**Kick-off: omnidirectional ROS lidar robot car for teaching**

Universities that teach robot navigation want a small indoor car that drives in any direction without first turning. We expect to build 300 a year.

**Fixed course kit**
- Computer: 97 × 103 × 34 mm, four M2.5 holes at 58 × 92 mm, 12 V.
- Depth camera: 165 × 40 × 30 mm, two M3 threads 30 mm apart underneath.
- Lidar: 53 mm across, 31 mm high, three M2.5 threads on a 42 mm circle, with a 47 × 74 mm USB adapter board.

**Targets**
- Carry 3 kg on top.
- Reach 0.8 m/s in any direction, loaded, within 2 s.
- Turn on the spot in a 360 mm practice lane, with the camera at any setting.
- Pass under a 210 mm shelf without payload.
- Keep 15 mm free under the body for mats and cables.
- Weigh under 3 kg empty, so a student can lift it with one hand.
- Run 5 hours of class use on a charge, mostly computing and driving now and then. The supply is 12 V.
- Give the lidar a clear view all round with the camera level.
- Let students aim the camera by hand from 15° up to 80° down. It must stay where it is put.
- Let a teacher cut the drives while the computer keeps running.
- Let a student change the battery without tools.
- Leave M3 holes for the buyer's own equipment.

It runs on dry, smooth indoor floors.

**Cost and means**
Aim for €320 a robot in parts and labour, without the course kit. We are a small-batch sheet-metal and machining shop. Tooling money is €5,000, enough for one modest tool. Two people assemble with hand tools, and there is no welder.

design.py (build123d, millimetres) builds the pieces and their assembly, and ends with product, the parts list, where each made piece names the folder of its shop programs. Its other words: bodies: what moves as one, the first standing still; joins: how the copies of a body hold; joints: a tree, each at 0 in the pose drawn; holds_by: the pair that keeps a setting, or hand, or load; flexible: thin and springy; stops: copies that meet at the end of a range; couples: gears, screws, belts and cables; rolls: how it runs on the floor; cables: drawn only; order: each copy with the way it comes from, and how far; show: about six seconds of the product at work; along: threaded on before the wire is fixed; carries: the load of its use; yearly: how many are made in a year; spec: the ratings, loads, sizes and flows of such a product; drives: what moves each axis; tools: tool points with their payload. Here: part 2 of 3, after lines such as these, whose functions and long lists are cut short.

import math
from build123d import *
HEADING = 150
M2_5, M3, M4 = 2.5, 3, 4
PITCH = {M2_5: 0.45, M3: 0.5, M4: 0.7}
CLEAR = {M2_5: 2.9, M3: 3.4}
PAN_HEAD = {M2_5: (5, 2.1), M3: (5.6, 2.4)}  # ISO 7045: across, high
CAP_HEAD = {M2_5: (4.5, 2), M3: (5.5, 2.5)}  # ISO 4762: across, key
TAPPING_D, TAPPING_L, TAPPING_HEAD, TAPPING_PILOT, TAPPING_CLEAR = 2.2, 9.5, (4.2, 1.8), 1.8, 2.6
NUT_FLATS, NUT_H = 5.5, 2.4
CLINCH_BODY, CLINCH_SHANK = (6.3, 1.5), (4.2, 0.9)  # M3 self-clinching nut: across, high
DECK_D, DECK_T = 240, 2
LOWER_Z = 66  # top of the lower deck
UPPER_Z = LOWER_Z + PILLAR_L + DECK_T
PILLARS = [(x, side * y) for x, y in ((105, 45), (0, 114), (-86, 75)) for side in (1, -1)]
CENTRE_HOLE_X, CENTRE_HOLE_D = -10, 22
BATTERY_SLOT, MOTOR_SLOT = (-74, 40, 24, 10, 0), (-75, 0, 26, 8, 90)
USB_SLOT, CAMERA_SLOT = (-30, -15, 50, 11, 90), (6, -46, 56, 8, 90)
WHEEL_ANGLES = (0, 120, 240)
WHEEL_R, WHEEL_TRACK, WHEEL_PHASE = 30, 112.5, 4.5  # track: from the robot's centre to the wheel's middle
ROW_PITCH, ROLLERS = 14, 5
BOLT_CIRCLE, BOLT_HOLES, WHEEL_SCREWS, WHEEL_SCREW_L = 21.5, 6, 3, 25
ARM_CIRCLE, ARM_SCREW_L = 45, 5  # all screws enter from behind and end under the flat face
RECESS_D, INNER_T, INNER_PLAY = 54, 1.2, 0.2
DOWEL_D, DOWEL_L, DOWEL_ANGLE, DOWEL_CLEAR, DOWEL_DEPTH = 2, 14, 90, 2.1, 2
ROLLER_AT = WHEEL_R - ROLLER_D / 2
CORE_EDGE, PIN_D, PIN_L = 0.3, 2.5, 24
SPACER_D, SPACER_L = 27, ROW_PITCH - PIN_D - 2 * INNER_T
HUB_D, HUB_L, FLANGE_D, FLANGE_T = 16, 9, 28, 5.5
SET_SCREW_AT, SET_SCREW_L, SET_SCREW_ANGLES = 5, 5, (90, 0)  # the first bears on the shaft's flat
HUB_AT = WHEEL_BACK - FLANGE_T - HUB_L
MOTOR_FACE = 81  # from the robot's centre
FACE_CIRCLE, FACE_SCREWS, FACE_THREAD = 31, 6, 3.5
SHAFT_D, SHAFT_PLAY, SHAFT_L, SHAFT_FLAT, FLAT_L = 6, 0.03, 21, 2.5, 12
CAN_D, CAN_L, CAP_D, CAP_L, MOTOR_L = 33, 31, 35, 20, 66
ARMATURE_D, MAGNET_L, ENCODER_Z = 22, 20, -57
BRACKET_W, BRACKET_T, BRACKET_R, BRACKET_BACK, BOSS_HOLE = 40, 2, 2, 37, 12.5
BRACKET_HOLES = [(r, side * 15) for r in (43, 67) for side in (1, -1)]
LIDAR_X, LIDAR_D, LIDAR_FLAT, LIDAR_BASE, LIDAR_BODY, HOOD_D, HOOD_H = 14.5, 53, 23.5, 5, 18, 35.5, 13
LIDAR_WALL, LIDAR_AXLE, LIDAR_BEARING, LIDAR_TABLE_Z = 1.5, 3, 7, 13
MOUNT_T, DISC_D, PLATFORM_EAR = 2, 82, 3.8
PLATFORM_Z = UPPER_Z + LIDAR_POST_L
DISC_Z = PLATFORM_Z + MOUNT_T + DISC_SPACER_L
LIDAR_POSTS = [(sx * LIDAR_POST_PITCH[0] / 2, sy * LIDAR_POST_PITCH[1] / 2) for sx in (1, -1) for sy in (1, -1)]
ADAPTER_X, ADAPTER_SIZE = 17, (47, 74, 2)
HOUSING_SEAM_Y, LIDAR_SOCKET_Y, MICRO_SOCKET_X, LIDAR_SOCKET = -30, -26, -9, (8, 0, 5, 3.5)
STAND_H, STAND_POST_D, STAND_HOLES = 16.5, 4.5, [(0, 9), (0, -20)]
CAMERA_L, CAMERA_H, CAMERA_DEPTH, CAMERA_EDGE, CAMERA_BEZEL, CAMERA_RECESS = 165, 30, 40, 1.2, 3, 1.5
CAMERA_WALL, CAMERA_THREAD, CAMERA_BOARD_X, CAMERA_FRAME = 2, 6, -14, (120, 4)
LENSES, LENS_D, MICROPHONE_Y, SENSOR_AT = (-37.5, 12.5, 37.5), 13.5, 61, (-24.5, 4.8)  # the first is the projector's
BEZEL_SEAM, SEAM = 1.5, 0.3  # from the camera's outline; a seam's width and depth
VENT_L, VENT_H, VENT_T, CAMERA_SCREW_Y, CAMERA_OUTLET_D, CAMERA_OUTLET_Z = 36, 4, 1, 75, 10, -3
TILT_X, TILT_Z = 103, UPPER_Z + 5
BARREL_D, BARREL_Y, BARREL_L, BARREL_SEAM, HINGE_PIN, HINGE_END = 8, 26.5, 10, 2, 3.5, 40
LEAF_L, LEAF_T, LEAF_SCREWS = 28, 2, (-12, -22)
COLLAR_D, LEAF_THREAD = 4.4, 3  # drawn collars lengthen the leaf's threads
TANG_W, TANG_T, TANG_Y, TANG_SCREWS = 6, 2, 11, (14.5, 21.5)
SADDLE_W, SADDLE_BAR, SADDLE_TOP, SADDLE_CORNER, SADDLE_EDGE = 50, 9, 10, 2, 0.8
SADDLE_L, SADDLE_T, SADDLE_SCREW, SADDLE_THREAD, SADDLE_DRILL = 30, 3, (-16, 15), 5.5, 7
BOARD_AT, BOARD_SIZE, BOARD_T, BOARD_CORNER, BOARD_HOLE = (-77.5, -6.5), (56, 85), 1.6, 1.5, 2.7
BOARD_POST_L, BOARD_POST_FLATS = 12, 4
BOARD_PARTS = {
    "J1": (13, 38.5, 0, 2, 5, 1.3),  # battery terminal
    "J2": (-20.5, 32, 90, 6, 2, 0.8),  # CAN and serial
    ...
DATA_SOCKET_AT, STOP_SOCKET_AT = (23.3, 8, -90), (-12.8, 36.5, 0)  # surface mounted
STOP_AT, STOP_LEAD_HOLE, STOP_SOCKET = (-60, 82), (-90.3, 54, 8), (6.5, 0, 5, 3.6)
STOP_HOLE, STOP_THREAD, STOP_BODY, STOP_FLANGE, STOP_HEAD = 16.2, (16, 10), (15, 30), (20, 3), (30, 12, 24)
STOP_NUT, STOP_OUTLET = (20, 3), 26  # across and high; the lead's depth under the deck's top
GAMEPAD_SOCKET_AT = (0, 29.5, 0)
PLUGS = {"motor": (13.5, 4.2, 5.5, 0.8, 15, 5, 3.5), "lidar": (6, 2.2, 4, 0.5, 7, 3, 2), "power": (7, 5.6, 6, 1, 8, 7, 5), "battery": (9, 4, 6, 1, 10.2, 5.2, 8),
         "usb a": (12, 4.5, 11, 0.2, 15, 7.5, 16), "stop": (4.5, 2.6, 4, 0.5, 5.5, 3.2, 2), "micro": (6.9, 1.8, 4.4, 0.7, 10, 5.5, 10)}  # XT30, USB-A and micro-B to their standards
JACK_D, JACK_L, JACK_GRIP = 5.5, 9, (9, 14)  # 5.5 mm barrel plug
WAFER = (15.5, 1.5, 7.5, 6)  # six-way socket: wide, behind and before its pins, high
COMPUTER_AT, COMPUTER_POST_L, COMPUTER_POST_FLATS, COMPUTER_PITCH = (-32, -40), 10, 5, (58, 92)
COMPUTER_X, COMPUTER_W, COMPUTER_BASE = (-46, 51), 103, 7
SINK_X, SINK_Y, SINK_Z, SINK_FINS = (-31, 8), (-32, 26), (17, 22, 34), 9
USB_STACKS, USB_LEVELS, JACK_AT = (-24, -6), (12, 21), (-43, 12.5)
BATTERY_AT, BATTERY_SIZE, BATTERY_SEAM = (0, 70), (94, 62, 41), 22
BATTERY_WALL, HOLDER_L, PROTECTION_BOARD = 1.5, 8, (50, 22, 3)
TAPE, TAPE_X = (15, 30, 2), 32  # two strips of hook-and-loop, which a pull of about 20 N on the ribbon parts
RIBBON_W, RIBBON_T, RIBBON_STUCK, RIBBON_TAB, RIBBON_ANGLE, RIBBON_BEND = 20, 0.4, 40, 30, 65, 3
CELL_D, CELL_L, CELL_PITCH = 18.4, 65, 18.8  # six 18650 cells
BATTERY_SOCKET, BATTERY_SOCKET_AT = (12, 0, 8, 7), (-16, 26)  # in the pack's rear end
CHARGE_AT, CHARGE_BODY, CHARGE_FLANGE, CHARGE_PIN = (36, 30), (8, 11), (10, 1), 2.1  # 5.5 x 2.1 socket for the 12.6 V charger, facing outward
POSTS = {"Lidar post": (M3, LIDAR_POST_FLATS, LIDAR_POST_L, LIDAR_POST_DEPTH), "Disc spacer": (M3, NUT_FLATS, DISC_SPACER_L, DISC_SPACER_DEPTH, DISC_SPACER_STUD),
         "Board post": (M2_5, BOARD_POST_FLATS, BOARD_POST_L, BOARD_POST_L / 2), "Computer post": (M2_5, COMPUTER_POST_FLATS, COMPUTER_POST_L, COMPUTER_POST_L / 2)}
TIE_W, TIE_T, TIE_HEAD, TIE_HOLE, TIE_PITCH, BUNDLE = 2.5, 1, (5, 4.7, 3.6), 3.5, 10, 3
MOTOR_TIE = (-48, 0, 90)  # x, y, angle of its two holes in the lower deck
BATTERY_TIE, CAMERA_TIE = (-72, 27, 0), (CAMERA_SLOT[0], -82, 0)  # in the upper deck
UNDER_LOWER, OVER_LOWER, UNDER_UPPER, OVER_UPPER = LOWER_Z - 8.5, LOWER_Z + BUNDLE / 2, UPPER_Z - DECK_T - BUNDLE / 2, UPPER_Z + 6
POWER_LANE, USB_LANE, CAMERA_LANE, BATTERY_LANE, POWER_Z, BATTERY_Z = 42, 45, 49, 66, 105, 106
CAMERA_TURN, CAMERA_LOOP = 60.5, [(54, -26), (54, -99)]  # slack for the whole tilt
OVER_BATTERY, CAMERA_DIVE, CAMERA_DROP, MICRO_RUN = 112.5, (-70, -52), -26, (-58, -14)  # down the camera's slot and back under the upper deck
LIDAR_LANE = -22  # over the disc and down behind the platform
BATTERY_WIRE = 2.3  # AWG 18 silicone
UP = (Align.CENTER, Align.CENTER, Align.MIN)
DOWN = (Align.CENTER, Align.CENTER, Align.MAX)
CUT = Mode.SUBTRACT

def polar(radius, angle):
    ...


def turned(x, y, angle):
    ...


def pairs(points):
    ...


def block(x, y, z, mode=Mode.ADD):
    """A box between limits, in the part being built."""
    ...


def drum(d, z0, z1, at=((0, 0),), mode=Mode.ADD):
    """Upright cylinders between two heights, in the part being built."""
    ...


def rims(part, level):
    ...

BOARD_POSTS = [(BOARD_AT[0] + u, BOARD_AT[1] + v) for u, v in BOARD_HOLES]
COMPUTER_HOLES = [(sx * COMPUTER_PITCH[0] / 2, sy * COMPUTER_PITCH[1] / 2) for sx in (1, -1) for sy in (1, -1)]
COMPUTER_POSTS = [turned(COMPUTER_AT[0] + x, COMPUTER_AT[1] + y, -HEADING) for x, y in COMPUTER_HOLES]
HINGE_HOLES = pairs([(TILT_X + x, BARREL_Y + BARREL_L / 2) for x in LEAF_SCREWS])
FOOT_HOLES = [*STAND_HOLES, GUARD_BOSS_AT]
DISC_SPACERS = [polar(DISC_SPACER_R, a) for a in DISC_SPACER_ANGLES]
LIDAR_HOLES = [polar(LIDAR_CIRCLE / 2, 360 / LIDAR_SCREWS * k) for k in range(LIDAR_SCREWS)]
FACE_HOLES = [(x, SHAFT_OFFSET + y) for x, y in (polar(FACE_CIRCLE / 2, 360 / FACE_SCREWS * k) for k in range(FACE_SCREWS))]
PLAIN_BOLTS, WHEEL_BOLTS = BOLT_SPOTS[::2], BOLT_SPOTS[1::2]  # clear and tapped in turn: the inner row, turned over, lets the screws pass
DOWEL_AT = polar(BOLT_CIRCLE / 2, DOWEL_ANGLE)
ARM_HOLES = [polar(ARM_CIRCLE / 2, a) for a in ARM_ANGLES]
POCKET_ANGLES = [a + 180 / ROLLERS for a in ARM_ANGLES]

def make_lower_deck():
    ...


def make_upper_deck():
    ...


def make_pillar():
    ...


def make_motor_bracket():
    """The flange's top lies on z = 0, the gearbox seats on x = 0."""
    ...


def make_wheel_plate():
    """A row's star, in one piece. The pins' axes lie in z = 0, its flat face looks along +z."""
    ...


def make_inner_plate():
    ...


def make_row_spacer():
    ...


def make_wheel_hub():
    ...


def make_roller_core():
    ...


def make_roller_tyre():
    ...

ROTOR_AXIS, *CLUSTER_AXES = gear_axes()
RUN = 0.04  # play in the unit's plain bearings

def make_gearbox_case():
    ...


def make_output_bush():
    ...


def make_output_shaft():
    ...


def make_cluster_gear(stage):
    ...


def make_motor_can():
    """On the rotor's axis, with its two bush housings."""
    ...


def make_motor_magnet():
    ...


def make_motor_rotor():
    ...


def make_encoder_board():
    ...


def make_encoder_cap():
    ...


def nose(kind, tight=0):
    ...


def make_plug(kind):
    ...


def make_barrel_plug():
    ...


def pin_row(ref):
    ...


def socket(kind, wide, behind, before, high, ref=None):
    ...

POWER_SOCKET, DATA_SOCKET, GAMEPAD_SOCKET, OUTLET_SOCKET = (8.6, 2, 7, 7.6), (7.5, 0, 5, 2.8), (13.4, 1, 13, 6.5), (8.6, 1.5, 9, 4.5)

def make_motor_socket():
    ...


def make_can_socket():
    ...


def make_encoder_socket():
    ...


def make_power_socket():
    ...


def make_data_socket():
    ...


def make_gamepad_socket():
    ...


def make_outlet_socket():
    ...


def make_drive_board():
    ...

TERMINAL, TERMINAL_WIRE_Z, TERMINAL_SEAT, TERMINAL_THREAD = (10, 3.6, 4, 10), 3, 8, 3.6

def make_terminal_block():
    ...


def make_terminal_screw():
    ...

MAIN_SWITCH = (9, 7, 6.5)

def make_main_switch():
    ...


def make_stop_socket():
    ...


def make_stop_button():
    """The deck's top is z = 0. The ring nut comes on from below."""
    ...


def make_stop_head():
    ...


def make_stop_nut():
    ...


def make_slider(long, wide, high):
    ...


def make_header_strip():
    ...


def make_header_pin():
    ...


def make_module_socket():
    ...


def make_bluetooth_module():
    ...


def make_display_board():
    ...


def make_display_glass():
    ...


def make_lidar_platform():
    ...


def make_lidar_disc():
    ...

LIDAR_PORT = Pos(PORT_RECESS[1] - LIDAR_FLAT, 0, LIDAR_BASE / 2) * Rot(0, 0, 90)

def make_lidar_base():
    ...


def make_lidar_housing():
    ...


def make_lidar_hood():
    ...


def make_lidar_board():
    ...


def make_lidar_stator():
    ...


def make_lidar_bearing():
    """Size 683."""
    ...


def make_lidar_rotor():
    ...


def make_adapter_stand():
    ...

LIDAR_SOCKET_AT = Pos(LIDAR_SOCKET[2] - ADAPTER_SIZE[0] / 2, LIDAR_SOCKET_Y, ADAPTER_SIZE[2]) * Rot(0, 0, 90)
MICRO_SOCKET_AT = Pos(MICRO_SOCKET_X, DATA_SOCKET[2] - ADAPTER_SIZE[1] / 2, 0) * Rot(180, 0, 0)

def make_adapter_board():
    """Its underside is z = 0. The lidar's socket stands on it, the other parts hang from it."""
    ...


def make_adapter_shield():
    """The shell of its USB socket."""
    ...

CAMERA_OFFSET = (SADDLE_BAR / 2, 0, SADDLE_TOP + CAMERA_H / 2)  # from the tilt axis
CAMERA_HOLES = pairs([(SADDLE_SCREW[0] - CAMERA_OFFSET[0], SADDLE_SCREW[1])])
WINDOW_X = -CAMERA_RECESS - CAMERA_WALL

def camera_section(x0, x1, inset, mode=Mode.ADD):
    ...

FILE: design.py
def make_camera_shell():
    with BuildPart() as shell:
        camera_section(-CAMERA_DEPTH, 0, 0)
        fillet(shell.edges().group_by(Axis.X)[0] + shell.edges().group_by(Axis.X)[-1], CAMERA_EDGE)
        camera_section(CAMERA_WALL - CAMERA_DEPTH, WINDOW_X, CAMERA_WALL, CUT)
        camera_section(WINDOW_X, 0, CAMERA_BEZEL, CUT)
        chamfer(shell.faces().sort_by(Axis.X)[-1].inner_wires()[0].edges(), 1)
        with BuildSketch(Plane.YZ):  # seam between the sleeve and its bezel
            SlotOverall(CAMERA_L - 2 * BEZEL_SEAM, CAMERA_H - 2 * BEZEL_SEAM)
            offset(amount=-SEAM, mode=CUT)
        extrude(amount=-SEAM, mode=CUT)
        for side in (1, -1):
            with Locations((-VENT_L / 2, side * CAMERA_L / 2, 0)):
                Box(VENT_L + 2, 2 * VENT_T, VENT_H, mode=CUT)
        with Locations(Plane.YZ.offset(-CAMERA_DEPTH)):
            with Locations((CAMERA_SCREW_Y, 0), (-CAMERA_SCREW_Y, 0)):  # wells of the case screws
                Cylinder(4.2, 9, align=UP)
                Cylinder(3, 7, align=UP, mode=CUT)
            with Locations((0, CAMERA_OUTLET_Z)):
                Cylinder(CAMERA_OUTLET_D / 2 + 1.5, 6, align=UP)
                Cylinder(CAMERA_OUTLET_D / 2, 4, align=UP, mode=CUT)
        drum(7, 1 - CAMERA_H / 2, CAMERA_THREAD + 1 - CAMERA_H / 2, CAMERA_HOLES)
        drum(M3, -CAMERA_H / 2, CAMERA_THREAD - CAMERA_H / 2, CAMERA_HOLES, CUT)
    return shell.part


def make_camera_window():
    with BuildPart() as window:
        camera_section(WINDOW_X, -CAMERA_RECESS, CAMERA_BEZEL)
        with BuildSketch(Plane.YZ.offset(WINDOW_X)):
            with Locations(*[(y, 0) for y in LENSES]):
                Circle(LENS_D / 2)
            with Locations(*pairs([SENSOR_AT])):
                Circle(1.7)
            with Locations((MICROPHONE_Y, 0), (-MICROPHONE_Y, 0)):
                SlotOverall(2.5, 1, rotation=90)
        extrude(amount=CAMERA_WALL, mode=CUT)
        chamfer([wire.edge() for wire in window.faces().sort_by(Axis.X)[-1].inner_wires() if len(wire.edges()) == 1], 0.4)
        with Locations((WINDOW_X, *SENSOR_AT)):  # the proximity sensor's bead
            Cylinder(1.7, 0.5, align=UP, rotation=(0, 90, 0))
            with Locations((0.5, 0, 0)):
                Sphere(1.2, arc_size1=0, align=UP, rotation=(0, 90, 0))
    return window.part


def make_camera_lens(projector=False):
    """Along z, from the camera's board. The projector's pupil is square."""
    long = -CAMERA_BOARD_X - CAMERA_RECESS - 0.4
    with BuildPart() as lens:
        drum(LENS_D, 0, long)
        for ring in (1, 2, 3):
            drum(LENS_D - 2 * ring, long - 0.5 * ring, long, mode=CUT)
        with Locations((0, 0, long - 3.5)):
            if projector:
                Box(4.5, 4.5, 2.5, align=UP)
            else:
                Sphere(3)
    return lens.part


def make_camera_board():
    with BuildPart() as board:
        camera_section(CAMERA_BOARD_X - 1.6, CAMERA_BOARD_X, CAMERA_WALL)
    return board.part


def make_camera_frame():
    """The cast bench that keeps projector and imagers in line."""
    long, thick = CAMERA_FRAME
    with BuildPart() as frame:
        with BuildSketch(Plane.YZ.offset(CAMERA_BOARD_X)):
            RectangleRounded(long, CAMERA_H - 2 * CAMERA_WALL, 3)
            with Locations(*[(y, 0) for y in LENSES]):
                Circle(LENS_D / 2, mode=CUT)
        extrude(amount=thick)
    return frame.part


def make_camera_vent():
    with BuildPart() as mesh:
        with BuildSketch(Plane.XZ):
            Rectangle(VENT_L, VENT_H)
            for x, z in ((-0.5, 0.9), (0.5, -0.9)):
                with Locations((x, z)):
                    with GridLocations(2.4, 0, 14, 1):
                        Rectangle(0.9, 0.9, rotation=45, mode=CUT)
        extrude(amount=-0.8 * VENT_T)
    return mesh.part


def make_camera_saddle():
    """The tilt axis is y. The bar lies on the hinges' tangs."""
    front, foot = SADDLE_BAR / 2, TANG_T / 2
    with BuildPart() as saddle:
        with BuildSketch(Plane.XY.offset(foot)):
            with Locations((front - SADDLE_L / 2, 0)):
                RectangleRounded(SADDLE_L, SADDLE_W, SADDLE_CORNER)
        extrude(amount=SADDLE_TOP - foot)
        chamfer(saddle.edges().group_by(Axis.Z)[-1], SADDLE_EDGE)
        block((front - SADDLE_L, -front), (-SADDLE_W / 2, SADDLE_W / 2), (foot, SADDLE_TOP - SADDLE_T), CUT)
        taps = pairs([(0, y) for y in TANG_SCREWS])
        drum(M2_5, foot, foot + SADDLE_THREAD, taps, CUT)
        drum(M2_5 - PITCH[M2_5], foot, foot + SADDLE_DRILL, taps, CUT)
        drum(CLEAR[M3], foot, SADDLE_TOP, pairs([SADDLE_SCREW]), CUT)
    return saddle.part


def hinge_section(y0, y1, radius, mode=Mode.ADD):
    """A round about the tilt axis."""
    with Locations(Plane((0, y0, 0), x_dir=(1, 0, 0), z_dir=(0, 1, 0))):
        Cylinder(radius, y1 - y0, align=UP, mode=mode)


def make_hinge_leaf(side):
    y0, y1, deck = BARREL_Y, BARREL_Y + BARREL_L, UPPER_Z - TILT_Z
    holes = [(x, (y0 + y1) / 2) for x in LEAF_SCREWS]
    with BuildPart() as leaf:
        hinge_section(y0, y0 + BARREL_SEAM, BARREL_D / 2)  # thrust ring
        hinge_section(y0, y1, BARREL_D / 2 - SEAM)
        hinge_section(y0 + BARREL_SEAM + SEAM, y1, BARREL_D / 2)  # holds the friction discs
        block((-LEAF_L, 0), (y0 + 1, y1 - 1), (deck, deck + LEAF_T))
        fillet(leaf.edges().filter_by(Axis.Z).group_by(Axis.X)[0], 2)
        block((-BARREL_D / 2, BARREL_D / 4), (y0 + 1, y0 + 4), (deck, 0))
        hinge_section(y0, y1, HINGE_PIN / 2 + RUN / 2, mode=CUT)
        drum(COLLAR_D, deck, deck + LEAF_THREAD, holes)
        drum(M3, deck, deck + LEAF_THREAD, holes, CUT)
    return leaf.part if side > 0 else mirror(leaf.part, Plane.XZ)


def make_hinge_shaft(side):
    y0, y1 = BARREL_Y, BARREL_Y + BARREL_L
    with BuildPart() as shaft:
        block((-TANG_W / 2, TANG_W / 2), (TANG_Y, y0 - 1), (-TANG_T / 2, TANG_T / 2))
        hinge_section(y0 - 1, y0, BARREL_D / 2 - 0.4)
        hinge_section(y0, y1, HINGE_PIN / 2)
        hinge_section(y1, y1 + 1, BARREL_D / 2 - 0.4)  # spring washer and riveted end
        hinge_section(y1, HINGE_END, BARREL_D / 2 - 1.5)
        drum(CLEAR[M2_5], -TANG_T / 2, TANG_T / 2, [(0, y) for y in TANG_SCREWS], CUT)
    return shaft.part if side > 0 else mirror(shaft.part, Plane.XZ)


# ---------------------------------------------------------------- computer, a bought unit: the origin is the middle of its posts

COMPUTER_USB = [Pos(COMPUTER_X[1], y, z) * Rot(0, 0, -90) for y in USB_STACKS for z in USB_LEVELS]
COMPUTER_JACK = Pos(COMPUTER_X[1], *JACK_AT) * Rot(0, 0, -90)


def computer_outline(z0, z1, inset, mode=Mode.ADD):
    with BuildSketch(Plane.XY.offset(z0)) as outline:
        with Locations((sum(COMPUTER_X) / 2, 0)):
            RectangleRounded(COMPUTER_X[1] - COMPUTER_X[0] - 2 * inset, COMPUTER_W - 2 * inset, 3 - inset)
    extrude(outline.sketch, amount=z1 - z0, mode=mode)


def make_computer_base():
    top = COMPUTER_BASE - 1.6
    with BuildPart() as base:
        computer_outline(0, COMPUTER_BASE, 0)
        computer_outline(1.5, COMPUTER_BASE, 1.5, CUT)
        drum(6, 0, top, COMPUTER_HOLES)
        drum(CLEAR[M2_5], 0, top, COMPUTER_HOLES, CUT)
    return base.part


def make_computer_board():
    top = COMPUTER_BASE
    with BuildPart() as board:
        computer_outline(top - 1.6, top, 1.5)
        drum(CLEAR[M2_5], 0, top, COMPUTER_HOLES, CUT)
        block((SINK_X[0], SINK_X[0] + 7), (SINK_Y[0] - 6, SINK_Y[1] + 6), (top, SINK_Z[0]))  # the module's edge socket
        block((SINK_X[0], SINK_X[1] + 6), (SINK_Y[0] - 6, SINK_Y[1] + 6), (SINK_Z[0] - 1.5, SINK_Z[0]))  # processor module
        block((SINK_X[1] + 3, SINK_X[1] + 11), (SINK_Y[0], SINK_Y[0] + 8), (top, SINK_Z[2]))  # fan plug and its riser
        block((SINK_X[1] + 13, SINK_X[1] + 23), (SINK_Y[0] + 6, SINK_Y[0] + 14), (top, SINK_Z[1] + 5))
    return board.part


def make_ribbon_socket():
    with BuildPart() as ribbon:
        with BuildSketch(Plane.XZ):  # the latch flares to its two ears
            Polygon((-9.5, 0), (9.5, 0), (9.5, 2), (11, 6), (-11, 6), (-9.5, 2), align=None)
        extrude(amount=2.5, both=True)
        block((-9, 9), (-0.4, 0.4), (2, 6), CUT)
        with Locations((0, -2.5, 0)):  # solder tails
            with GridLocations(1, 0, 15, 1):
                Box(0.4, 1.6, 0.8, align=UP)
    return ribbon.part


def make_computer_header():
    x0, y0, z0 = COMPUTER_X[0] + 1.5, 3 - COMPUTER_W / 2, COMPUTER_BASE
    with BuildPart() as header:
        block((x0, x0 + 11.5), (y0, y0 + 8), (z0, z0 + 22))  # upright socket
        block((x0 + 1.5, x0 + 10), (y0, y0 + 6), (z0 + 19.5, z0 + 22), CUT)
        block((x0 + 3, x0 + 11.5), (y0 + 8, y0 + 66), (z0, z0 + 9))  # shrouded 40-way expansion header
        block((x0 + 4, x0 + 10.5), (y0 + 10, y0 + 64), (z0 + 2.5, z0 + 9), CUT)
        block((x0 + 4, x0 + 7.5), (y0, y0 + 2), (z0 + 3, z0 + 17), CUT)
        block((x0 + 1.5, x0 + 10), (y0, y0 + 2), (z0 + 1, z0 + 4.5), CUT)
        block((x0 + 5.2, x0 + 6.3), (y0, y0 + 2), (z0 + 1, z0 + 17))  # latch
    return header.part


def make_computer_heat_sink():
    wide, (z0, z1, z2) = SINK_X[1] - SINK_X[0], SINK_Z
    with BuildPart() as sink:
        block(SINK_X, SINK_Y, (z0, z1))
        with Locations((sum(SINK_X) / 2, sum(SINK_Y) / 2, z1)):
            with GridLocations((wide - 1) / (SINK_FINS - 1), 0, SINK_FINS, 1):
                Box(1, SINK_Y[1] - SINK_Y[0], z2 - z1, align=UP)
            with Locations((0, 0, z2 - z1 - 7)):
                Box(wide - 2, wide - 2, 7, align=UP, mode=CUT)
    return sink.part


def make_computer_fan():
    wide = SINK_X[1] - SINK_X[0] - 2
    with BuildPart() as fan:
        Box(wide, wide, 7, align=UP)
        drum(wide - 2, 0, 7, mode=CUT)
        drum(15, 1, 7)
        with PolarLocations(12, 7):
            with Locations((0, 0, 4)):
                Box(12, 0.7, 6, rotation=(35, 0, 0))
    return fan.part


def make_computer_ports():
    x, top = (COMPUTER_X[1] - 17.5, COMPUTER_X[1]), COMPUTER_BASE
    mouths = [place * nose("usb a") for place in COMPUTER_USB]
    with BuildPart() as ports:
        block((x[0], x[1] - 2), (USB_STACKS[0], 40), (top, top + 0.5))  # common ground strip
        for y in USB_STACKS:
            block(x, (y - 7.5, y + 7.5), (top, top + 20))
        with Locations(Plane((x[1], USB_STACKS[0] - 7.5, 0), x_dir=(1, 0, 0), z_dir=(0, -1, 0))):  # the shell's spring fingers and dimples
            with Locations(*[(-5, z + 2.5) for z in USB_LEVELS]):
                Box(4.5, 2.4, 0.4, align=DOWN, mode=CUT)
                with Locations((-0.4, 0)):
                    Box(3.7, 1.2, 0.4, align=DOWN)
            with Locations((-13.5, top + 18), (-16, top + 11.5)):
                Cylinder(0.5, 0.4, align=DOWN, mode=CUT)
        block(x, (5, 21), (top, top + 14))  # Ethernet
        block((x[1] - 14, x[1]), (7, 19), (top + 2, top + 11), CUT)
        block(x, (25, 43), (top, top + 6.5))  # display
        block((x[1] - 9, x[1]), (26, 42), (top + 1, top + 5.5), CUT)
        add(mouths, mode=CUT)
    return ports.part


def make_computer_jack():
    with BuildPart() as jack:
        block((COMPUTER_X[1] - 13, COMPUTER_X[1]), (JACK_AT[0] - 4.5, JACK_AT[0] + 4.5), (COMPUTER_BASE, COMPUTER_BASE + 10))
        with BuildSketch(Plane.YZ.offset(COMPUTER_X[1])):
            with Locations(JACK_AT):
                Circle(JACK_D / 2)
        extrude(amount=-JACK_L, mode=CUT)
        for x0, x1 in ((-11, -8.5), (-7, -4)):  # notches between the shield's legs
            block((COMPUTER_X[1] + x0, COMPUTER_X[1] + x1), (JACK_AT[0] - 4.5, JACK_AT[0] - 4), (COMPUTER_BASE, COMPUTER_BASE + 1.8), CUT)
    return jack.part


# ---------------------------------------------------------------- battery, a bought unit

BATTERY_PORT = Pos(BATTERY_SIZE[0] / 2 - BATTERY_SOCKET[2], *BATTERY_SOCKET_AT) * Rot(0, 0, -90)
CHARGE_PORT = Pos(CHARGE_AT[0], BATTERY_SIZE[1] / 2, CHARGE_AT[1]) * Rot(-90, 0, 0)


def make_battery_socket():
    return socket("battery", *BATTERY_SOCKET)


def make_charge_socket():
    with BuildPart() as jack:
        drum(CHARGE_BODY[0], -CHARGE_BODY[1], 0)
        drum(CHARGE_FLANGE[0], 0, CHARGE_FLANGE[1])
        drum(JACK_D + 0.2, CHARGE_FLANGE[1] - JACK_L, CHARGE_FLANGE[1], mode=CUT)
        drum(CHARGE_PIN, -JACK_L, -1)
    return jack.part


def make_battery_shell(z0, z1):
    with BuildPart() as shell:
        Box(*BATTERY_SIZE, align=UP)
        fillet(shell.edges(), 2.5)
        with Locations((0, 0, BATTERY_WALL)):
            Box(*BATTERY_ROOM, align=UP, mode=CUT)
        with Locations(BATTERY_PORT):
            Box(BATTERY_SOCKET[0], 2 * BATTERY_SOCKET[2], BATTERY_SOCKET[3], align=UP, mode=CUT)
        with Locations(CHARGE_PORT):
            Cylinder(CHARGE_BODY[0] / 2, CHARGE_BODY[1], mode=CUT)
        block((-DECK_D, DECK_D), (-DECK_D, DECK_D), (z0, z1), Mode.INTERSECT)
        chamfer(shell.faces().filter_by(Plane.XY).filter_by_position(Axis.Z, BATTERY_SEAM - 0.1, BATTERY_SEAM + 0.1)[0].outer_wire().edges(), 0.4)
    return shell.part


BATTERY_ROOM = [size - 2 * BATTERY_WALL for size in BATTERY_SIZE]
CELLS = [(i * CELL_PITCH, j * CELL_PITCH / 2) for j in (-1, 1) for i in (-1, 0, 1)]


def make_cell_holder():
    """Takes one end of all six cells, which run along z."""
    with BuildPart() as holder:
        with Locations((0, 0, CELL_L / 2 + BATTERY_WALL)):
            Box(*BATTERY_ROOM[1:], HOLDER_L, align=DOWN)
        drum(CELL_D, 0, CELL_L / 2, CELLS, CUT)
    return holder.part


def make_protection_board():
    with BuildPart() as board:
        with Locations((0, 0, CELL_L / 2 + BATTERY_WALL)):
            Box(*PROTECTION_BOARD, align=UP)
    return board.part


def make_cell():
    with BuildPart() as cell:
        Cylinder(CELL_D / 2, CELL_L)
    return cell.part


def make_battery_tape():
    with BuildPart() as tape:
        Box(*TAPE, align=UP)
    return tape.part


def make_battery_ribbon():
    """Stuck under the pack. Its tab stands out at the outer side, to prise the pack up and draw it out."""
    edge = BATTERY_SIZE[1] / 2
    reach, rise = polar(RIBBON_TAB, RIBBON_ANGLE)
    with BuildPart() as ribbon:
        with BuildSketch(Plane.YZ):
            with BuildLine():
                FilletPolyline(*[(y, z - RIBBON_T / 2) for y, z in ((edge - RIBBON_STUCK, 0), (edge + RIBBON_BEND, 0), (edge + RIBBON_BEND + reach, rise))], radius=RIBBON_BEND)
            trace(line_width=RIBBON_T)
        extrude(amount=RIBBON_W / 2, both=True)
    return ribbon.part


# ---------------------------------------------------------------- standard parts

def hex_socket(flats, top, deep):
    with BuildSketch(Plane.XY.offset(top)) as key:
        RegularPolygon(flats / 2, 6, major_radius=False)
    extrude(key.sketch, amount=-deep, mode=CUT)


def cross_head(d, across, high):
    drum(across, 0, high)
    with Locations((0, 0, high)):
        Box(d, d / 4, 0.6 * high, align=DOWN, mode=CUT)
        Box(d / 4, d, 0.6 * high, align=DOWN, mode=CUT)


def make_pan_screw(d, length):
    across, high = PAN_HEAD[d]
    with BuildPart() as screw:
        cross_head(d, across, high)
        fillet(rims(screw, high), 0.5 * high)
        drum(d, -length, 0)
        chamfer(rims(screw, -length), 0.12 * d)
    return screw.part


def make_tapping_screw():
    tip = 0.8 * TAPPING_D
    with BuildPart() as screw:
        cross_head(TAPPING_D, *TAPPING_HEAD)
        fillet(rims(screw, TAPPING_HEAD[1]), 0.45 * TAPPING_HEAD[1])
        drum(TAPPING_D, tip - TAPPING_L, 0)
        with Locations((0, 0, -TAPPING_L)):
            Cone(TAPPING_D / 10, TAPPING_D / 2, tip, align=UP)
    return screw.part


def make_cap_screw(d, length):
    across, key = CAP_HEAD[d]
    with BuildPart() as screw:
        drum(across, 0, d)
        drum(d, -length, 0)
        chamfer(rims(screw, d) + rims(screw, -length), 0.1 * d)
        hex_socket(key, d, 0.55 * d)
    return screw.part


def make_set_screw():
    with BuildPart() as screw:
        drum(M4, -SET_SCREW_L, 0)
        chamfer(rims(screw, -SET_SCREW_L), 0.48)
        hex_socket(2, 0, 2)
    return screw.part


def hexagon(flats, length, turn=30):
    with BuildPart() as body:
        drum(1.18 * flats, 0, length)
        chamfer(body.edges().filter_by(GeomType.CIRCLE), 0.08 * flats)
        with BuildSketch():
            RegularPolygon(flats / 2, 6, major_radius=False, rotation=turn)
        extrude(amount=length, mode=Mode.INTERSECT)
    return body.part


def make_post(d, flats, length, deep):
    body = hexagon(flats, length)
    with BuildPart() as post:
        add(body)
        drum(d, 0, deep, mode=CUT)
        drum(d, length - deep, length, mode=CUT)
    return post.part


def make_stud_post(d, flats, length, deep, stud):
    body, relief = hexagon(flats, length), 1.5 * PITCH[d]
    with BuildPart() as post:
        add(body)
        drum(d, length - deep, length, mode=CUT)
        drum(d - 1.3 * PITCH[d], -relief, 0)
        drum(d, -stud, -relief)
        chamfer(rims(post, -stud), 0.6 * PITCH[d])
    return post.part


def make_nut():
    body = hexagon(NUT_FLATS, NUT_H, 0)
    with BuildPart() as nut:
        add(body)
        drum(M3, 0, NUT_H, mode=CUT)
    return nut.part


def make_clinch_nut():
    with BuildPart() as nut:
        drum(CLINCH_BODY[0], 0, CLINCH_BODY[1])
        drum(CLINCH_SHANK[0], -CLINCH_SHANK[1], 0)
        drum(M3, -CLINCH_SHANK[1], CLINCH_BODY[1], mode=CUT)
    return nut.part


def make_cable_tie():
    """Closed round the deck, whose middle is z = 0, and the leads above it."""
    wide, high, bend = TIE_PITCH - TIE_T, DECK_T + BUNDLE, 0.6
    with BuildPart() as tie:
        with BuildSketch(Plane.XZ):
            with Locations((0, BUNDLE / 2)):
                RectangleRounded(wide + 2 * TIE_T, high + 2 * TIE_T, bend + TIE_T)
                RectangleRounded(wide, high, bend, mode=CUT)
        extrude(amount=TIE_W / 2, both=True)
        with Locations((TIE_PITCH / 2, 0, DECK_T / 2 + BUNDLE)):
            Box(*TIE_HEAD, align=UP)
    return tie.part


def make_roller_pin():
    with BuildPart() as pin:
        drum(PIN_D, 0, PIN_L)
        chamfer(pin.edges().filter_by(GeomType.CIRCLE), 0.25)
    return pin.part


def make_row_dowel():
    with BuildPart() as dowel:
        drum(DOWEL_D, 0, DOWEL_L)
        chamfer(dowel.edges().filter_by(GeomType.CIRCLE), 0.2)
    return dowel.part


# ---------------------------------------------------------------- places

ROBOT = Rot(0, 0, HEADING)
FLIP = Rot(180, 0, 0)
DRIVES = [ROBOT * Rot(0, 0, angle) for angle in WHEEL_ANGLES]
AXLES = [drive * Location(Plane((0, 0, WHEEL_R), x_dir=(0, 1, 0), z_dir=(1, 0, 0))) for drive in DRIVES]  # z runs outward
MOTORS = [axle * Pos(0, 0, MOTOR_FACE) for axle in AXLES]
CANS = [motor * Pos(*ROTOR_AXIS) for motor in MOTORS]
ENCODER_SOCKETS = [can * Location(Plane((WAFER[2] - CAP_D / 2 - 0.5, 0, ENCODER_Z), x_dir=(0, -1, 0), z_dir=(0, 0, -1))) for can in CANS]
WHEELS = [axle * Rot(0, 0, WHEEL_PHASE) for axle in AXLES]
HUBS = [wheel * Pos(0, 0, HUB_AT) for wheel in WHEELS]
ROWS = [wheel * Pos(0, 0, WHEEL_TRACK + side * ROW_PITCH / 2) * Rot(0, 90 - 90 * side, 0) for wheel in WHEELS for side in (-1, 1)]  # z leaves the wheel
SPINDLES = [row * Rot(0, 0, angle) * Pos(ROLLER_AT, 0, 0) * Rot(-90, 0, 0) for row in ROWS for angle in POCKET_ANGLES]
INNER_PLATES = [row * Pos(0, 0, -PIN_D / 2 - INNER_T) for row in ROWS]
SET_SCREWS = [hub * Rot(0, 0, angle) * Pos(reach + SET_SCREW_L, 0, SET_SCREW_AT) * Rot(0, 90, 0)
              for hub in HUBS for angle, reach in zip(SET_SCREW_ANGLES, (SHAFT_FLAT, (SHAFT_D - SHAFT_PLAY) / 2))]
PLATFORM = ROBOT * Pos(LIDAR_X, 0, PLATFORM_Z)
DISC = ROBOT * Pos(LIDAR_X, 0, DISC_Z)
LIDAR = DISC * Pos(0, 0, MOUNT_T)
STAND = ROBOT * Pos(ADAPTER_X, 0, UPPER_Z)
ADAPTER = STAND * Pos(0, 0, STAND_H)
TILT = ROBOT * Pos(TILT_X, 0, TILT_Z)
CAMERA = TILT * Pos(*CAMERA_OFFSET)
BOARD = ROBOT * Pos(*BOARD_AT, UPPER_Z + BOARD_POST_L)
STOP = ROBOT * Pos(*STOP_AT, UPPER_Z)
COMPUTER = Pos(*COMPUTER_AT, LOWER_Z + COMPUTER_POST_L)
BATTERY = Pos(*BATTERY_AT, LOWER_Z + TAPE[2])
PACK = BATTERY * Location(Plane((CELL_L / 2 + BATTERY_WALL - BATTERY_ROOM[0] / 2, 0, BATTERY_SIZE[2] / 2), x_dir=(0, 1, 0), z_dir=(1, 0, 0)))


def on_board(u, v, angle, *_):
    return BOARD * Pos(u, v, BOARD_T) * Rot(0, 0, angle)


def mouth(place, sizes):
    return place * Pos(0, sizes[2], sizes[3] / 2)


PART = {ref: on_board(*part) for ref, part in BOARD_PARTS.items()}
OUTLET = PART["J10"] * Pos(0, 0, -BOARD_T) * Rot(0, 180, 0)
MOTOR_REFS = ("J4", "J3", "J5")  # wheels 1, 2, 3
ENCODER_PLUGS = [mouth(place, WAFER) for place in ENCODER_SOCKETS]
MOTOR_PLUGS = [mouth(PART[ref], WAFER) for ref in MOTOR_REFS]
LIDAR_PLUGS = [LIDAR * LIDAR_PORT, mouth(ADAPTER * LIDAR_SOCKET_AT, LIDAR_SOCKET)]
MICRO_PLUGS = [mouth(on_board(*DATA_SOCKET_AT), DATA_SOCKET), mouth(ADAPTER * MICRO_SOCKET_AT, DATA_SOCKET)]
USB_PLUGS = [COMPUTER * COMPUTER_USB[k] for k in (2, 3, 0)]  # drive board, lidar adapter, camera
POWER_PLUG = mouth(PART["J7"], POWER_SOCKET)
STOP_PLUG = mouth(on_board(*STOP_SOCKET_AT), STOP_SOCKET)
BATTERY_PLUG = mouth(BATTERY * BATTERY_PORT, BATTERY_SOCKET)
TIES = [ROBOT * Pos(x, y, deck - DECK_T / 2) * Rot(0, 0, angle) * side
        for (x, y, angle), deck, side in ((MOTOR_TIE, LOWER_Z, Pos()), (BATTERY_TIE, UPPER_Z, FLIP), (CAMERA_TIE, UPPER_Z, Pos()))]


def on_top(points, z):
    return [ROBOT * Pos(x, y, z) for x, y in points]


def from_below(points, z):
    return [place * FLIP for place in on_top(points, z)]


if __name__ == "__main__":
    pillar, bracket, hub, plate, inner_plate, spacer = make_pillar(), make_motor_bracket(), make_wheel_hub(), make_wheel_plate(), make_inner_plate(), make_row_spacer()

    core, tyre, pin, dowel, arm_screw = make_roller_core(), make_roller_tyre(), make_roller_pin(), make_row_dowel(), make_cap_screw(M2_5, ARM_SCREW_L)
    gearbox, bush, shaft, first_gear, second_gear = make_gearbox_case(), make_output_bush(), make_output_shaft(), make_cluster_gear(0), make_cluster_gear(1)
    can, magnet, rotor, encoder, cap, encoder_socket = make_motor_can(), make_motor_magnet(), make_motor_rotor(), make_encoder_board(), make_encoder_cap(), make_encoder_socket()
    m3x5, m3x6, m3x8 = [make_pan_screw(M3, length) for length in (5, 6, 8)]
    m2_5x6, m2_5x12, tapping_screw, set_screw = make_pan_screw(M2_5, 6), make_pan_screw(M2_5, 12), make_tapping_screw(), make_set_screw()
    wheel_screw, post_screw, hinge_screw = make_cap_screw(M2_5, WHEEL_SCREW_L), make_cap_screw(M2_5, 6), make_cap_screw(M3, 5)  # a bent key reaches these where no driver does
    nut, clinch_nut, tie, tape = make_nut(), make_clinch_nut(), make_cable_tie(), make_battery_tape()
    lidar_post, board_post, computer_post = [make_post(*POSTS[name]) for name in ("Lidar post", "Board post", "Computer post")]
    disc_spacer = make_stud_post(*POSTS["Disc spacer"])
    motor_socket, module_socket, header_pin, terminal_screw = make_motor_socket(), make_module_socket(), make_header_pin(), make_terminal_screw()
    motor_plug, lidar_plug, micro_plug, usb_plug = [make_plug(kind) for kind in ("motor", "lidar", "micro", "usb a")]
    lens, vent, cell, holder, bearing, ribbon = make_camera_lens(), make_camera_vent(), make_cell(), make_cell_holder(), make_lidar_bearing(), make_ribbon_socket()
    under_lower, under_upper = LOWER_Z - DECK_T, UPPER_Z - DECK_T
    lidar_feet = [(LIDAR_X + x, y) for x, y in LIDAR_POSTS]
    assembly = Compound(children=[
        ROBOT * Pos(0, 0, under_lower) * make_lower_deck(),  # Lower deck-1
        ROBOT * Pos(0, 0, under_upper) * make_upper_deck(),  # Upper deck-1
        *[place * pillar for place in on_top(PILLARS, LOWER_Z)],  # Pillar
        *[place * m3x8 for place in from_below(PILLARS, under_lower) + on_top(PILLARS, UPPER_Z)],  # Pillar screw
        *[drive * Pos(MOTOR_FACE, 0, under_lower) * bracket for drive in DRIVES],  # Motor bracket
        *[drive * Pos(r, y, LOWER_Z) * m3x6 for drive in DRIVES for r, y in BRACKET_HOLES],  # Bracket screw
        *[drive * Pos(r, y, under_lower - BRACKET_T) * FLIP * clinch_nut for drive in DRIVES for r, y in BRACKET_HOLES],  # Bracket nut
        *[motor * gearbox for motor in MOTORS],  # Gearbox case
        *[motor * bush for motor in MOTORS],  # Output bush
        *[motor * Rot(0, 0, WHEEL_PHASE) * shaft for motor in MOTORS],  # Output shaft
        *[motor * Pos(*CLUSTER_AXES[0]) * first_gear for motor in MOTORS],  # First cluster gear
        *[motor * Pos(*CLUSTER_AXES[1]) * second_gear for motor in MOTORS],  # Second cluster gear
        *[place * can for place in CANS],  # Motor can
        *[place * Rot(0, 0, angle) * magnet for place in CANS for angle in (0, 180)],  # Motor magnet
        *[place * rotor for place in CANS],  # Motor rotor
        *[place * encoder for place in CANS],  # Encoder board
        *[place * cap for place in CANS],  # Encoder cap
        *[place * encoder_socket for place in ENCODER_SOCKETS],  # Encoder socket
        *[motor * Pos(x, y, BRACKET_T) * m3x5 for motor in MOTORS for x, y in FACE_HOLES],  # Motor screw
        *[place * hub for place in HUBS],  # Wheel hub
        *[place * set_screw for place in SET_SCREWS],  # Set screw
        *[row * plate for row in ROWS],  # Wheel plate
        *[place * inner_plate for place in INNER_PLATES],  # Inner plate
        *[wheel * Pos(*DOWEL_AT, WHEEL_TRACK - DOWEL_L / 2) * dowel for wheel in WHEELS],  # Row dowel
        *[wheel * Pos(0, 0, WHEEL_TRACK - SPACER_L / 2) * spacer for wheel in WHEELS],  # Row spacer
        *[place * core for place in SPINDLES],  # Roller core
        *[place * tyre for place in SPINDLES],  # Roller tyre
        *[place * Pos(0, 0, -PIN_L / 2) * pin for place in SPINDLES],  # Roller pin
        *[place * Pos(x, y) * FLIP * arm_screw for place in INNER_PLATES for x, y in ARM_HOLES],  # Arm screw
        *[place * Pos(x, y, HUB_L) * FLIP * wheel_screw for place in HUBS for x, y in WHEEL_BOLTS],  # Wheel screw
        *[COMPUTER * Pos(x, y, -COMPUTER_POST_L) * computer_post for x, y in COMPUTER_HOLES],  # Computer post
        *[place * post_screw for place in from_below(COMPUTER_POSTS, under_lower)],  # Computer post screw
        *[COMPUTER * Pos(x, y, COMPUTER_BASE) * m2_5x12 for x, y in COMPUTER_HOLES],  # Computer screw
        COMPUTER * make_computer_base(),  # Computer base-1
        COMPUTER * make_computer_board(),  # Computer board-1
        COMPUTER * make_computer_heat_sink(),  # Computer heat sink-1
        COMPUTER * Pos(sum(SINK_X) / 2, sum(SINK_Y) / 2, SINK_Z[2] - 7) * make_computer_fan(),  # Computer fan-1
        COMPUTER * make_computer_header(),  # Computer header-1
        *[COMPUTER * Pos(x, 5 - COMPUTER_W / 2, COMPUTER_BASE) * ribbon for x in (-12, 12)],  # Computer ribbon socket
        COMPUTER * make_computer_ports(),  # Computer ports-1
        COMPUTER * make_computer_jack(),  # Computer jack-1
        *[BATTERY * Pos(side * TAPE_X, 0, -TAPE[2]) * tape for side in (1, -1)],  # Battery tape
        BATTERY * make_battery_ribbon(),  # Battery ribbon-1
        BATTERY * make_battery_shell(0, BATTERY_SEAM),  # Battery tray-1
        BATTERY * make_battery_shell(BATTERY_SEAM, BATTERY_SIZE[2]),  # Battery lid-1
        *[PACK * Pos(*at) * cell for at in CELLS],  # Battery cell
        *[PACK * end * holder for end in (Pos(), FLIP)],  # Battery cell holder
        PACK * make_protection_board(),  # Battery protection board-1
        BATTERY * BATTERY_PORT * make_battery_socket(),  # Battery socket-1
        BATTERY * CHARGE_PORT * make_charge_socket(),  # Battery charge socket-1
        *[place * lidar_post for place in on_top(lidar_feet, UPPER_Z)],  # Lidar post
        *[place * m3x6 for place in from_below(lidar_feet, under_upper) + on_top(lidar_feet, PLATFORM_Z + MOUNT_T)],  # Lidar post screw
        PLATFORM * make_lidar_platform(),  # Lidar platform-1
        *[PLATFORM * Pos(x, y, MOUNT_T) * disc_spacer for x, y in DISC_SPACERS],  # Disc spacer
        *[PLATFORM * Pos(x, y, 0) * FLIP * nut for x, y in DISC_SPACERS],  # Spacer nut
        DISC * make_lidar_disc(),  # Lidar disc-1
        *[LIDAR * Pos(x, y, 0) * m3x5 for x, y in DISC_SPACERS],  # Disc screw
        *[DISC * Pos(x, y, 0) * FLIP * m2_5x6 for x, y in LIDAR_HOLES],  # Lidar screw
        LIDAR * make_lidar_base(),  # Lidar base-1
        LIDAR * make_lidar_housing(),  # Lidar housing-1
        LIDAR * make_lidar_hood(),  # Lidar hood-1
        LIDAR * make_lidar_board(),  # Lidar board-1
        LIDAR * make_lidar_stator(),  # Lidar stator-1
        LIDAR * make_lidar_rotor(),  # Lidar rotor-1
        *[LIDAR * Pos(0, 0, LIDAR_TABLE_Z + z) * bearing for z in (0, 3.5)],  # Lidar bearing
        STAND * make_adapter_stand(),  # Adapter stand-1
        ADAPTER * make_adapter_board(),  # Adapter board-1
        ADAPTER * make_adapter_shield(),  # Adapter shield-1
        *[STAND * Pos(x, y, -DECK_T) * FLIP * tapping_screw for x, y in FOOT_HOLES],  # Stand screw
        *[ADAPTER * Pos(x, y, ADAPTER_SIZE[2]) * tapping_screw for x, y in STAND_HOLES],  # Adapter screw
        TILT * make_hinge_leaf(1),  # Left hinge leaf-1
        TILT * make_hinge_shaft(1),  # Left hinge shaft-1
        TILT * make_hinge_leaf(-1),  # Right hinge leaf-1
        TILT * make_hinge_shaft(-1),  # Right hinge shaft-1
        *[place * hinge_screw for place in from_below(HINGE_HOLES, under_upper)],  # Hinge screw
        TILT * make_camera_saddle(),  # Camera saddle-1
        *[TILT * Pos(x, y, -TANG_T / 2) * FLIP * m2_5x6 for x, y in pairs([(0, y) for y in TANG_SCREWS])],  # Saddle screw
        *[TILT * Pos(x, y, SADDLE_TOP - SADDLE_T) * FLIP * m3x8 for x, y in pairs([SADDLE_SCREW])],  # Camera screw
        CAMERA * make_camera_shell(),  # Camera shell-1
        CAMERA * make_camera_window(),  # Camera window-1
        CAMERA * make_camera_board(),  # Camera board-1
        CAMERA * make_camera_frame(),  # Camera frame-1
        *[CAMERA * Pos(CAMERA_BOARD_X, y, 0) * Rot(0, 90, 0) * lens for y in LENSES[1:]],  # Camera lens
        CAMERA * Pos(CAMERA_BOARD_X, LENSES[0], 0) * Rot(0, 90, 0) * make_camera_lens(projector=True),  # Camera projector-1
        *[CAMERA * Pos(-VENT_L / 2 - 1, 0, 0) * turn * Pos(0, CAMERA_L / 2 - VENT_T, 0) * vent for turn in (Pos(), FLIP)],  # Camera vent
        *[place * board_post for place in on_top(BOARD_POSTS, UPPER_Z)],  # Board post
        *[place * m2_5x6 for place in from_below(BOARD_POSTS, under_upper) + on_top(BOARD_POSTS, UPPER_Z + BOARD_POST_L + BOARD_T)],  # Board screw
        BOARD * make_drive_board(),  # Drive board-1
        PART["J1"] * make_terminal_block(),  # Terminal block-1
        *[PART["J1"] * Pos(*at) * terminal_screw for at in pin_row("J1")],  # Terminal screw
        *[PART[ref] * motor_socket for ref in MOTOR_REFS],  # Motor socket
        PART["J2"] * make_can_socket(),  # CAN socket-1
        on_board(*GAMEPAD_SOCKET_AT) * make_gamepad_socket(),  # Gamepad socket-1
        PART["J7"] * make_power_socket(),  # Power socket-1
        on_board(*DATA_SOCKET_AT) * make_data_socket(),  # Data socket-1
        OUTLET * make_outlet_socket(),  # Outlet socket-1
        PART["SW1"] * make_main_switch(),  # Main switch-1
        PART["SW1"] * Pos(0, 0, MAIN_SWITCH[2]) * make_slider(7, 4, 2),  # Main switch slider-1
        on_board(*STOP_SOCKET_AT) * make_stop_socket(),  # Stop socket-1
        STOP * make_stop_button(),  # Stop button-1
        STOP * make_stop_head(),  # Stop head-1
        STOP * make_stop_nut(),  # Stop nut-1
        PART["J9"] * make_header_strip(),  # Header strip-1
        *[PART["J9"] * Pos(*at) * header_pin for at in pin_row("J9")],  # Header pin
        PART["J11"] * module_socket,  # Bluetooth socket-1
        PART["J12"] * module_socket,  # Display socket-1
        PART["J11"] * make_bluetooth_module(),  # Bluetooth module-1
        PART["J12"] * make_display_board(),  # Display board-1
        PART["J12"] * make_display_glass(),  # Display glass-1
        *[place * motor_plug for place in ENCODER_PLUGS],  # Encoder plug
        *[place * motor_plug for place in MOTOR_PLUGS],  # Motor plug
        *[place * lidar_plug for place in LIDAR_PLUGS],  # Lidar plug
        *[place * micro_plug for place in MICRO_PLUGS],  # Micro plug
        *[place * usb_plug for place in USB_PLUGS],  # USB plug
        POWER_PLUG * make_plug("power"),  # Power plug-1
        STOP_PLUG * make_plug("stop"),  # Stop plug-1
        COMPUTER * COMPUTER_JACK * make_barrel_plug(),  # Barrel plug-1
        BATTERY_PLUG * make_plug("battery"),  # Battery plug-1
        *[place * tie for place in TIES],  # Cable tie
    ])


# ---------------------------------------------------------------- the product

def point(place, *at):
    return [round(v, 3) for v in (place * Pos(*at)).position]


def way(place, *along):
    return [round(v, 5) for v in (place * Pos(*along)).position - place.position]


def copies(name, count, index=0):
    """The names of the index-th run of so many copies."""
    return [f"{name}-{index * count + k + 1}" for k in range(count)]


def tapped(d, points, z0, z1):
    return [{"male": False, "d": d, "pitch": PITCH[d], "from": [x, y, z0], "to": [x, y, z1]} for x, y in points]


def made(name, material, finish, **more):
    return {name: {"folder": name.lower().replace(" ", "_"), "material": material, "finish": finish, **more}}


def unit(bought, *parts):
    """The parts of one bought unit: name, material, finish, grams, and its threads if it has any."""
    return {name: {"bought": bought, "material": material, "finish": finish, "grams": grams, **({"threads": more[0]} if more else {})}
            for name, material, finish, grams, *more in parts}


def post(name, grams):
    d, flats, length, deep, *stud = POSTS[name]
    size = f"M{d} x {length}"
    if stud:
        threads = [{"male": True, "d": d, "pitch": PITCH[d], "from": [0, 0, -1.5 * PITCH[d]], "to": [0, 0, -stud[0]]}]
        bought = f"male-female hexagon standoff {size} + {stud[0]}, {flats} across flats, brass"
    else:
        threads, bought = tapped(d, [(0, 0)], 0, deep), f"hexagon standoff {size}, female-female, {flats} across flats, brass"
    return unit(bought, (name, "brass", "brass", grams, threads + tapped(d, [(0, 0)], length, length - deep)))


def lead(d, finish, corners, first="chassis"):
    """A cable along straight runs, with a bend of a little over three diameters at each corner."""
    spots = [Vector(*c) for c in corners]
    runs = [(b - a).normalized() for a, b in zip(spots, spots[1:])]
    through = [(spots[0], runs[0])]
    for corner, before, after in zip(spots[1:], runs, runs[1:]):
        reach = 3.3 * d * math.tan(math.radians(before.get_angle(after)) / 2)
        through += [(corner - before * reach, before), (corner + after * reach, after)]
    through.append((spots[-1], runs[-1]))
    return {"d": d, "finish": finish, "through": [[first if k == 0 else "chassis", [round(v, 2) for v in at], [round(v, 3) for v in run]] for k, (at, run) in enumerate(through)]}


def tail(place, kind, beyond=0):
    """Where a cable leaves its plug, or a point so far beyond."""
    return point(place, 0, PLUGS[kind][6] + beyond, 0)


def level(at, z):
    return [at[0], at[1], z]


def motor_lead(k):
    """Inward under the lower deck, up through its centre hole, along it through a tie, and straight up through a slot of the upper deck to the drive board."""
    dx, side = (3, -4, -2)[k], (0, 1, -1)[k]
    hole, slot = [point(ROBOT, x, MOTOR_TIE[1] + BUNDLE * side, OVER_LOWER) for x in (CENTRE_HOLE_X + dx, MOTOR_SLOT[0])]
    rise, drop = tail(ENCODER_PLUGS[k], "motor", 5.5), tail(MOTOR_PLUGS[k], "motor", 5.5)
    return lead(1.4, "dark grey plastic", [tail(ENCODER_PLUGS[k], "motor"), rise, level(rise, UNDER_LOWER), level(hole, UNDER_LOWER), hole, slot,
                                           level(slot, OVER_UPPER), level(drop, OVER_UPPER), drop, tail(MOTOR_PLUGS[k], "motor")])


def battery_lead(k, finish):
    """From the pack's plug, past the motor leads, through a tie and up a slot to the terminal."""
    x = pin_row("J1")[k][0]
    side, start = math.copysign(BUNDLE / 2, x), point(BATTERY_PLUG, x, PLUGS["battery"][6], 0)
    turn = point(PART["J1"], x, TERMINAL[2] + 6.5, TERMINAL_WIRE_Z)
    climb = [(6, BATTERY_TIE[1] - 23, BATTERY_Z), (0, BATTERY_TIE[1] - 7, UNDER_UPPER), (0, turned(*turn[:2], -HEADING)[1], UNDER_UPPER)]
    return lead(BATTERY_WIRE, finish, [start, (BATTERY_LANE - side, *start[1:]), *[point(ROBOT, BATTERY_TIE[0] + side + dx, y, z) for dx, y, z in climb],
                                       turn, point(PART["J1"], x, -1, TERMINAL_WIRE_Z)])


def camera_lead():
    """A loose loop behind the camera, then through a tie, down a slot and over the battery to the computer."""
    start, end, low = point(CAMERA, 4 - CAMERA_DEPTH, 0, CAMERA_OUTLET_Z), tail(USB_PLUGS[2], "usb a"), UPPER_Z + BUNDLE / 2
    lane = [point(ROBOT, CAMERA_SLOT[0] - 2, y, z) for y, z in ((CAMERA_LOOP[1][1], low), (CAMERA_DIVE[0], low), (CAMERA_DIVE[1], OVER_BATTERY), (CAMERA_DROP, OVER_BATTERY), (CAMERA_DROP, end[2]))]
    return lead(BUNDLE, "black rubber", [start, point(ROBOT, CAMERA_TURN, 0, start[2]), *[point(ROBOT, *at, low) for at in CAMERA_LOOP], *lane,
                                         (CAMERA_LANE, *lane[-1][1:]), (CAMERA_LANE, *end[1:]), end], "camera")


def adapter_lead():
    """Out of the adapter's far edge, down the camera's slot and over the battery to the computer."""
    start, end = tail(MICRO_PLUGS[1], "micro"), tail(USB_PLUGS[1], "usb a")
    drop, turn = [point(ROBOT, ADAPTER_X + MICRO_SOCKET_X, y, OVER_BATTERY) for y in MICRO_RUN]
    return lead(2.8, "black rubber", [start, level(drop, start[2]), drop, turn, (30, 6, end[2]), (USB_LANE, -14, end[2]), (USB_LANE, *end[1:]), end])


def stop_lead():
    """From the button's side, and up through a hole of its own to the drive board."""
    x, y, _ = STOP_LEAD_HOLE
    end, side = tail(STOP_PLUG, "stop"), math.degrees(math.atan2(y - STOP_AT[1], x - STOP_AT[0]))
    start, over = point(STOP, *polar(STOP_BODY[0] / 2, side), -STOP_OUTLET), point(ROBOT, x, y, end[2])
    return lead(1.4, "dark grey plastic", [start, level(over, start[2]), over, end])


def fan_lead():
    fan, plug = point(COMPUTER, SINK_X[1] - 2, SINK_Y[0] + 11.5, SINK_Z[2]), point(COMPUTER, SINK_X[1] + 7, SINK_Y[0] + 4, SINK_Z[2])
    return lead(1, "black rubber", [fan, level(fan, fan[2] + 4), level(plug, plug[2] + 4), plug])


def down_slot(place, kind, z):
    """Out of a plug, to the long slot in the upper deck, and down to the height z."""
    start = tail(place, kind)
    over = point(ROBOT, USB_SLOT[0] + 1, turned(*start[:2], -HEADING)[1], start[2])
    return [start, over, level(over, z)]


def cables():
    data = tail(USB_PLUGS[0], "usb a")
    jack = point(COMPUTER * COMPUTER_JACK, 0, JACK_GRIP[1], 0)
    lidar, adapter = [tail(place, "lidar") for place in LIDAR_PLUGS]
    behind = point(ROBOT, LIDAR_LANE, LIDAR_SOCKET_Y, lidar[2])
    return [
        *[motor_lead(k) for k in range(len(DRIVES))],
        battery_lead(1, "#c0281e plastic"), battery_lead(0, "black rubber"), fan_lead(),
        lead(2.4, "black rubber", [*down_slot(POWER_PLUG, "power", POWER_Z), (POWER_LANE, jack[1], POWER_Z), (POWER_LANE, *jack[1:]), jack]),
        lead(2.8, "black rubber", [*down_slot(MICRO_PLUGS[0], "micro", data[2]), (USB_LANE, -22, data[2]), (USB_LANE, *data[1:]), data]),
        lead(1.2, "dark grey plastic", [lidar, point(ROBOT, LIDAR_LANE, 0, lidar[2]), behind, level(behind, adapter[2]), adapter]),
        adapter_lead(), camera_lead(), stop_lead(),
    ]


def put(names, along=None, travel=30):
    return {"put": [names] if isinstance(names, str) else names, **({"from": along, "travel": travel} if along else {})}


def tied(n):
    return {"put": [f"Cable tie-{n}"], "in_place": "tied"}


def group(name, *steps):
    return {"group": name, "steps": list(steps)}


def motor_parts(k):
    return [f"{name}-{k + 1}" for name in ("Gearbox case", "Output bush", "Output shaft", "First cluster gear", "Second cluster gear", "Motor can", "Motor rotor",
                                           "Encoder board", "Encoder cap", "Encoder socket")] + copies("Motor magnet", 2, k)


def drive_steps(k):
    out, back = way(AXLES[k], 0, 0, 1), way(AXLES[k], 0, 0, -1)
    return [group(f"drive {k + 1}", put(f"Motor bracket-{k + 1}"), put(copies("Bracket nut", len(BRACKET_HOLES), k), BELOW, 10),
                  put(motor_parts(k), back, 70), put(copies("Motor screw", FACE_SCREWS, k), out, 12), put(f"Encoder plug-{k + 1}", way(ENCODER_PLUGS[k], 0, 1, 0), 12)),
            put(f"@drive {k + 1}", BELOW, 70), put(copies("Bracket screw", len(BRACKET_HOLES), k), ABOVE, 12)]


def row_steps(r):
    back, steps = way(ROWS[r], 0, 0, -1), []
    for n in range(r * ROLLERS, (r + 1) * ROLLERS):
        along = way(SPINDLES[n], 0, 0, 1)
        steps += [group(f"roller {n + 1}", put(f"Roller core-{n + 1}"), put(f"Roller tyre-{n + 1}", along, 20), put(f"Roller pin-{n + 1}", along, 26)),
                  put(f"@roller {n + 1}", back, 15)]
    return [group(f"row {r + 1}", put(f"Wheel plate-{r + 1}"), *steps, put(f"Inner plate-{r + 1}", back, 15), put(copies("Arm screw", ROLLERS, r), back, 10))]


def wheel_steps(k):
    out, back = way(AXLES[k], 0, 0, 1), way(AXLES[k], 0, 0, -1)
    return [group(f"wheel {k + 1}", put(f"Wheel hub-{k + 1}"), *row_steps(2 * k), put(f"@row {2 * k + 1}", out, 30),
                  group(f"spacer {k + 1}", put(f"Row spacer-{k + 1}"), put(f"Row dowel-{k + 1}", out, 15)), put(f"@spacer {k + 1}", out, 20),
                  *row_steps(2 * k + 1), put(f"@row {2 * k + 2}", out, 20), put(copies("Wheel screw", WHEEL_SCREWS, k), back, 30)),
            put(f"@wheel {k + 1}", out, 40), *[put(f"Set screw-{n + 1}", way(SET_SCREWS[n], 0, 0, 1), 8) for n in (2 * k, 2 * k + 1)]]


def plug_steps(name, places, first=0):
    return [put(f"{name}-{first + k + 1}", way(place, 0, 1, 0), 13) for k, place in enumerate(places)]


ABOVE, BELOW = [0, 0, 1], [0, 0, -1]
GEARMOTOR = "gear motor 37 mm, 12 V, 30:1 spur gearbox, 366 rpm, 0.098 N m, 2.8 A stalled, 500-line encoder"
COMPUTER_PARTS = [f"Computer {name}-1" for name in ("base", "board", "heat sink", "fan", "header", "ports", "jack")] + copies("Computer ribbon socket", 2)
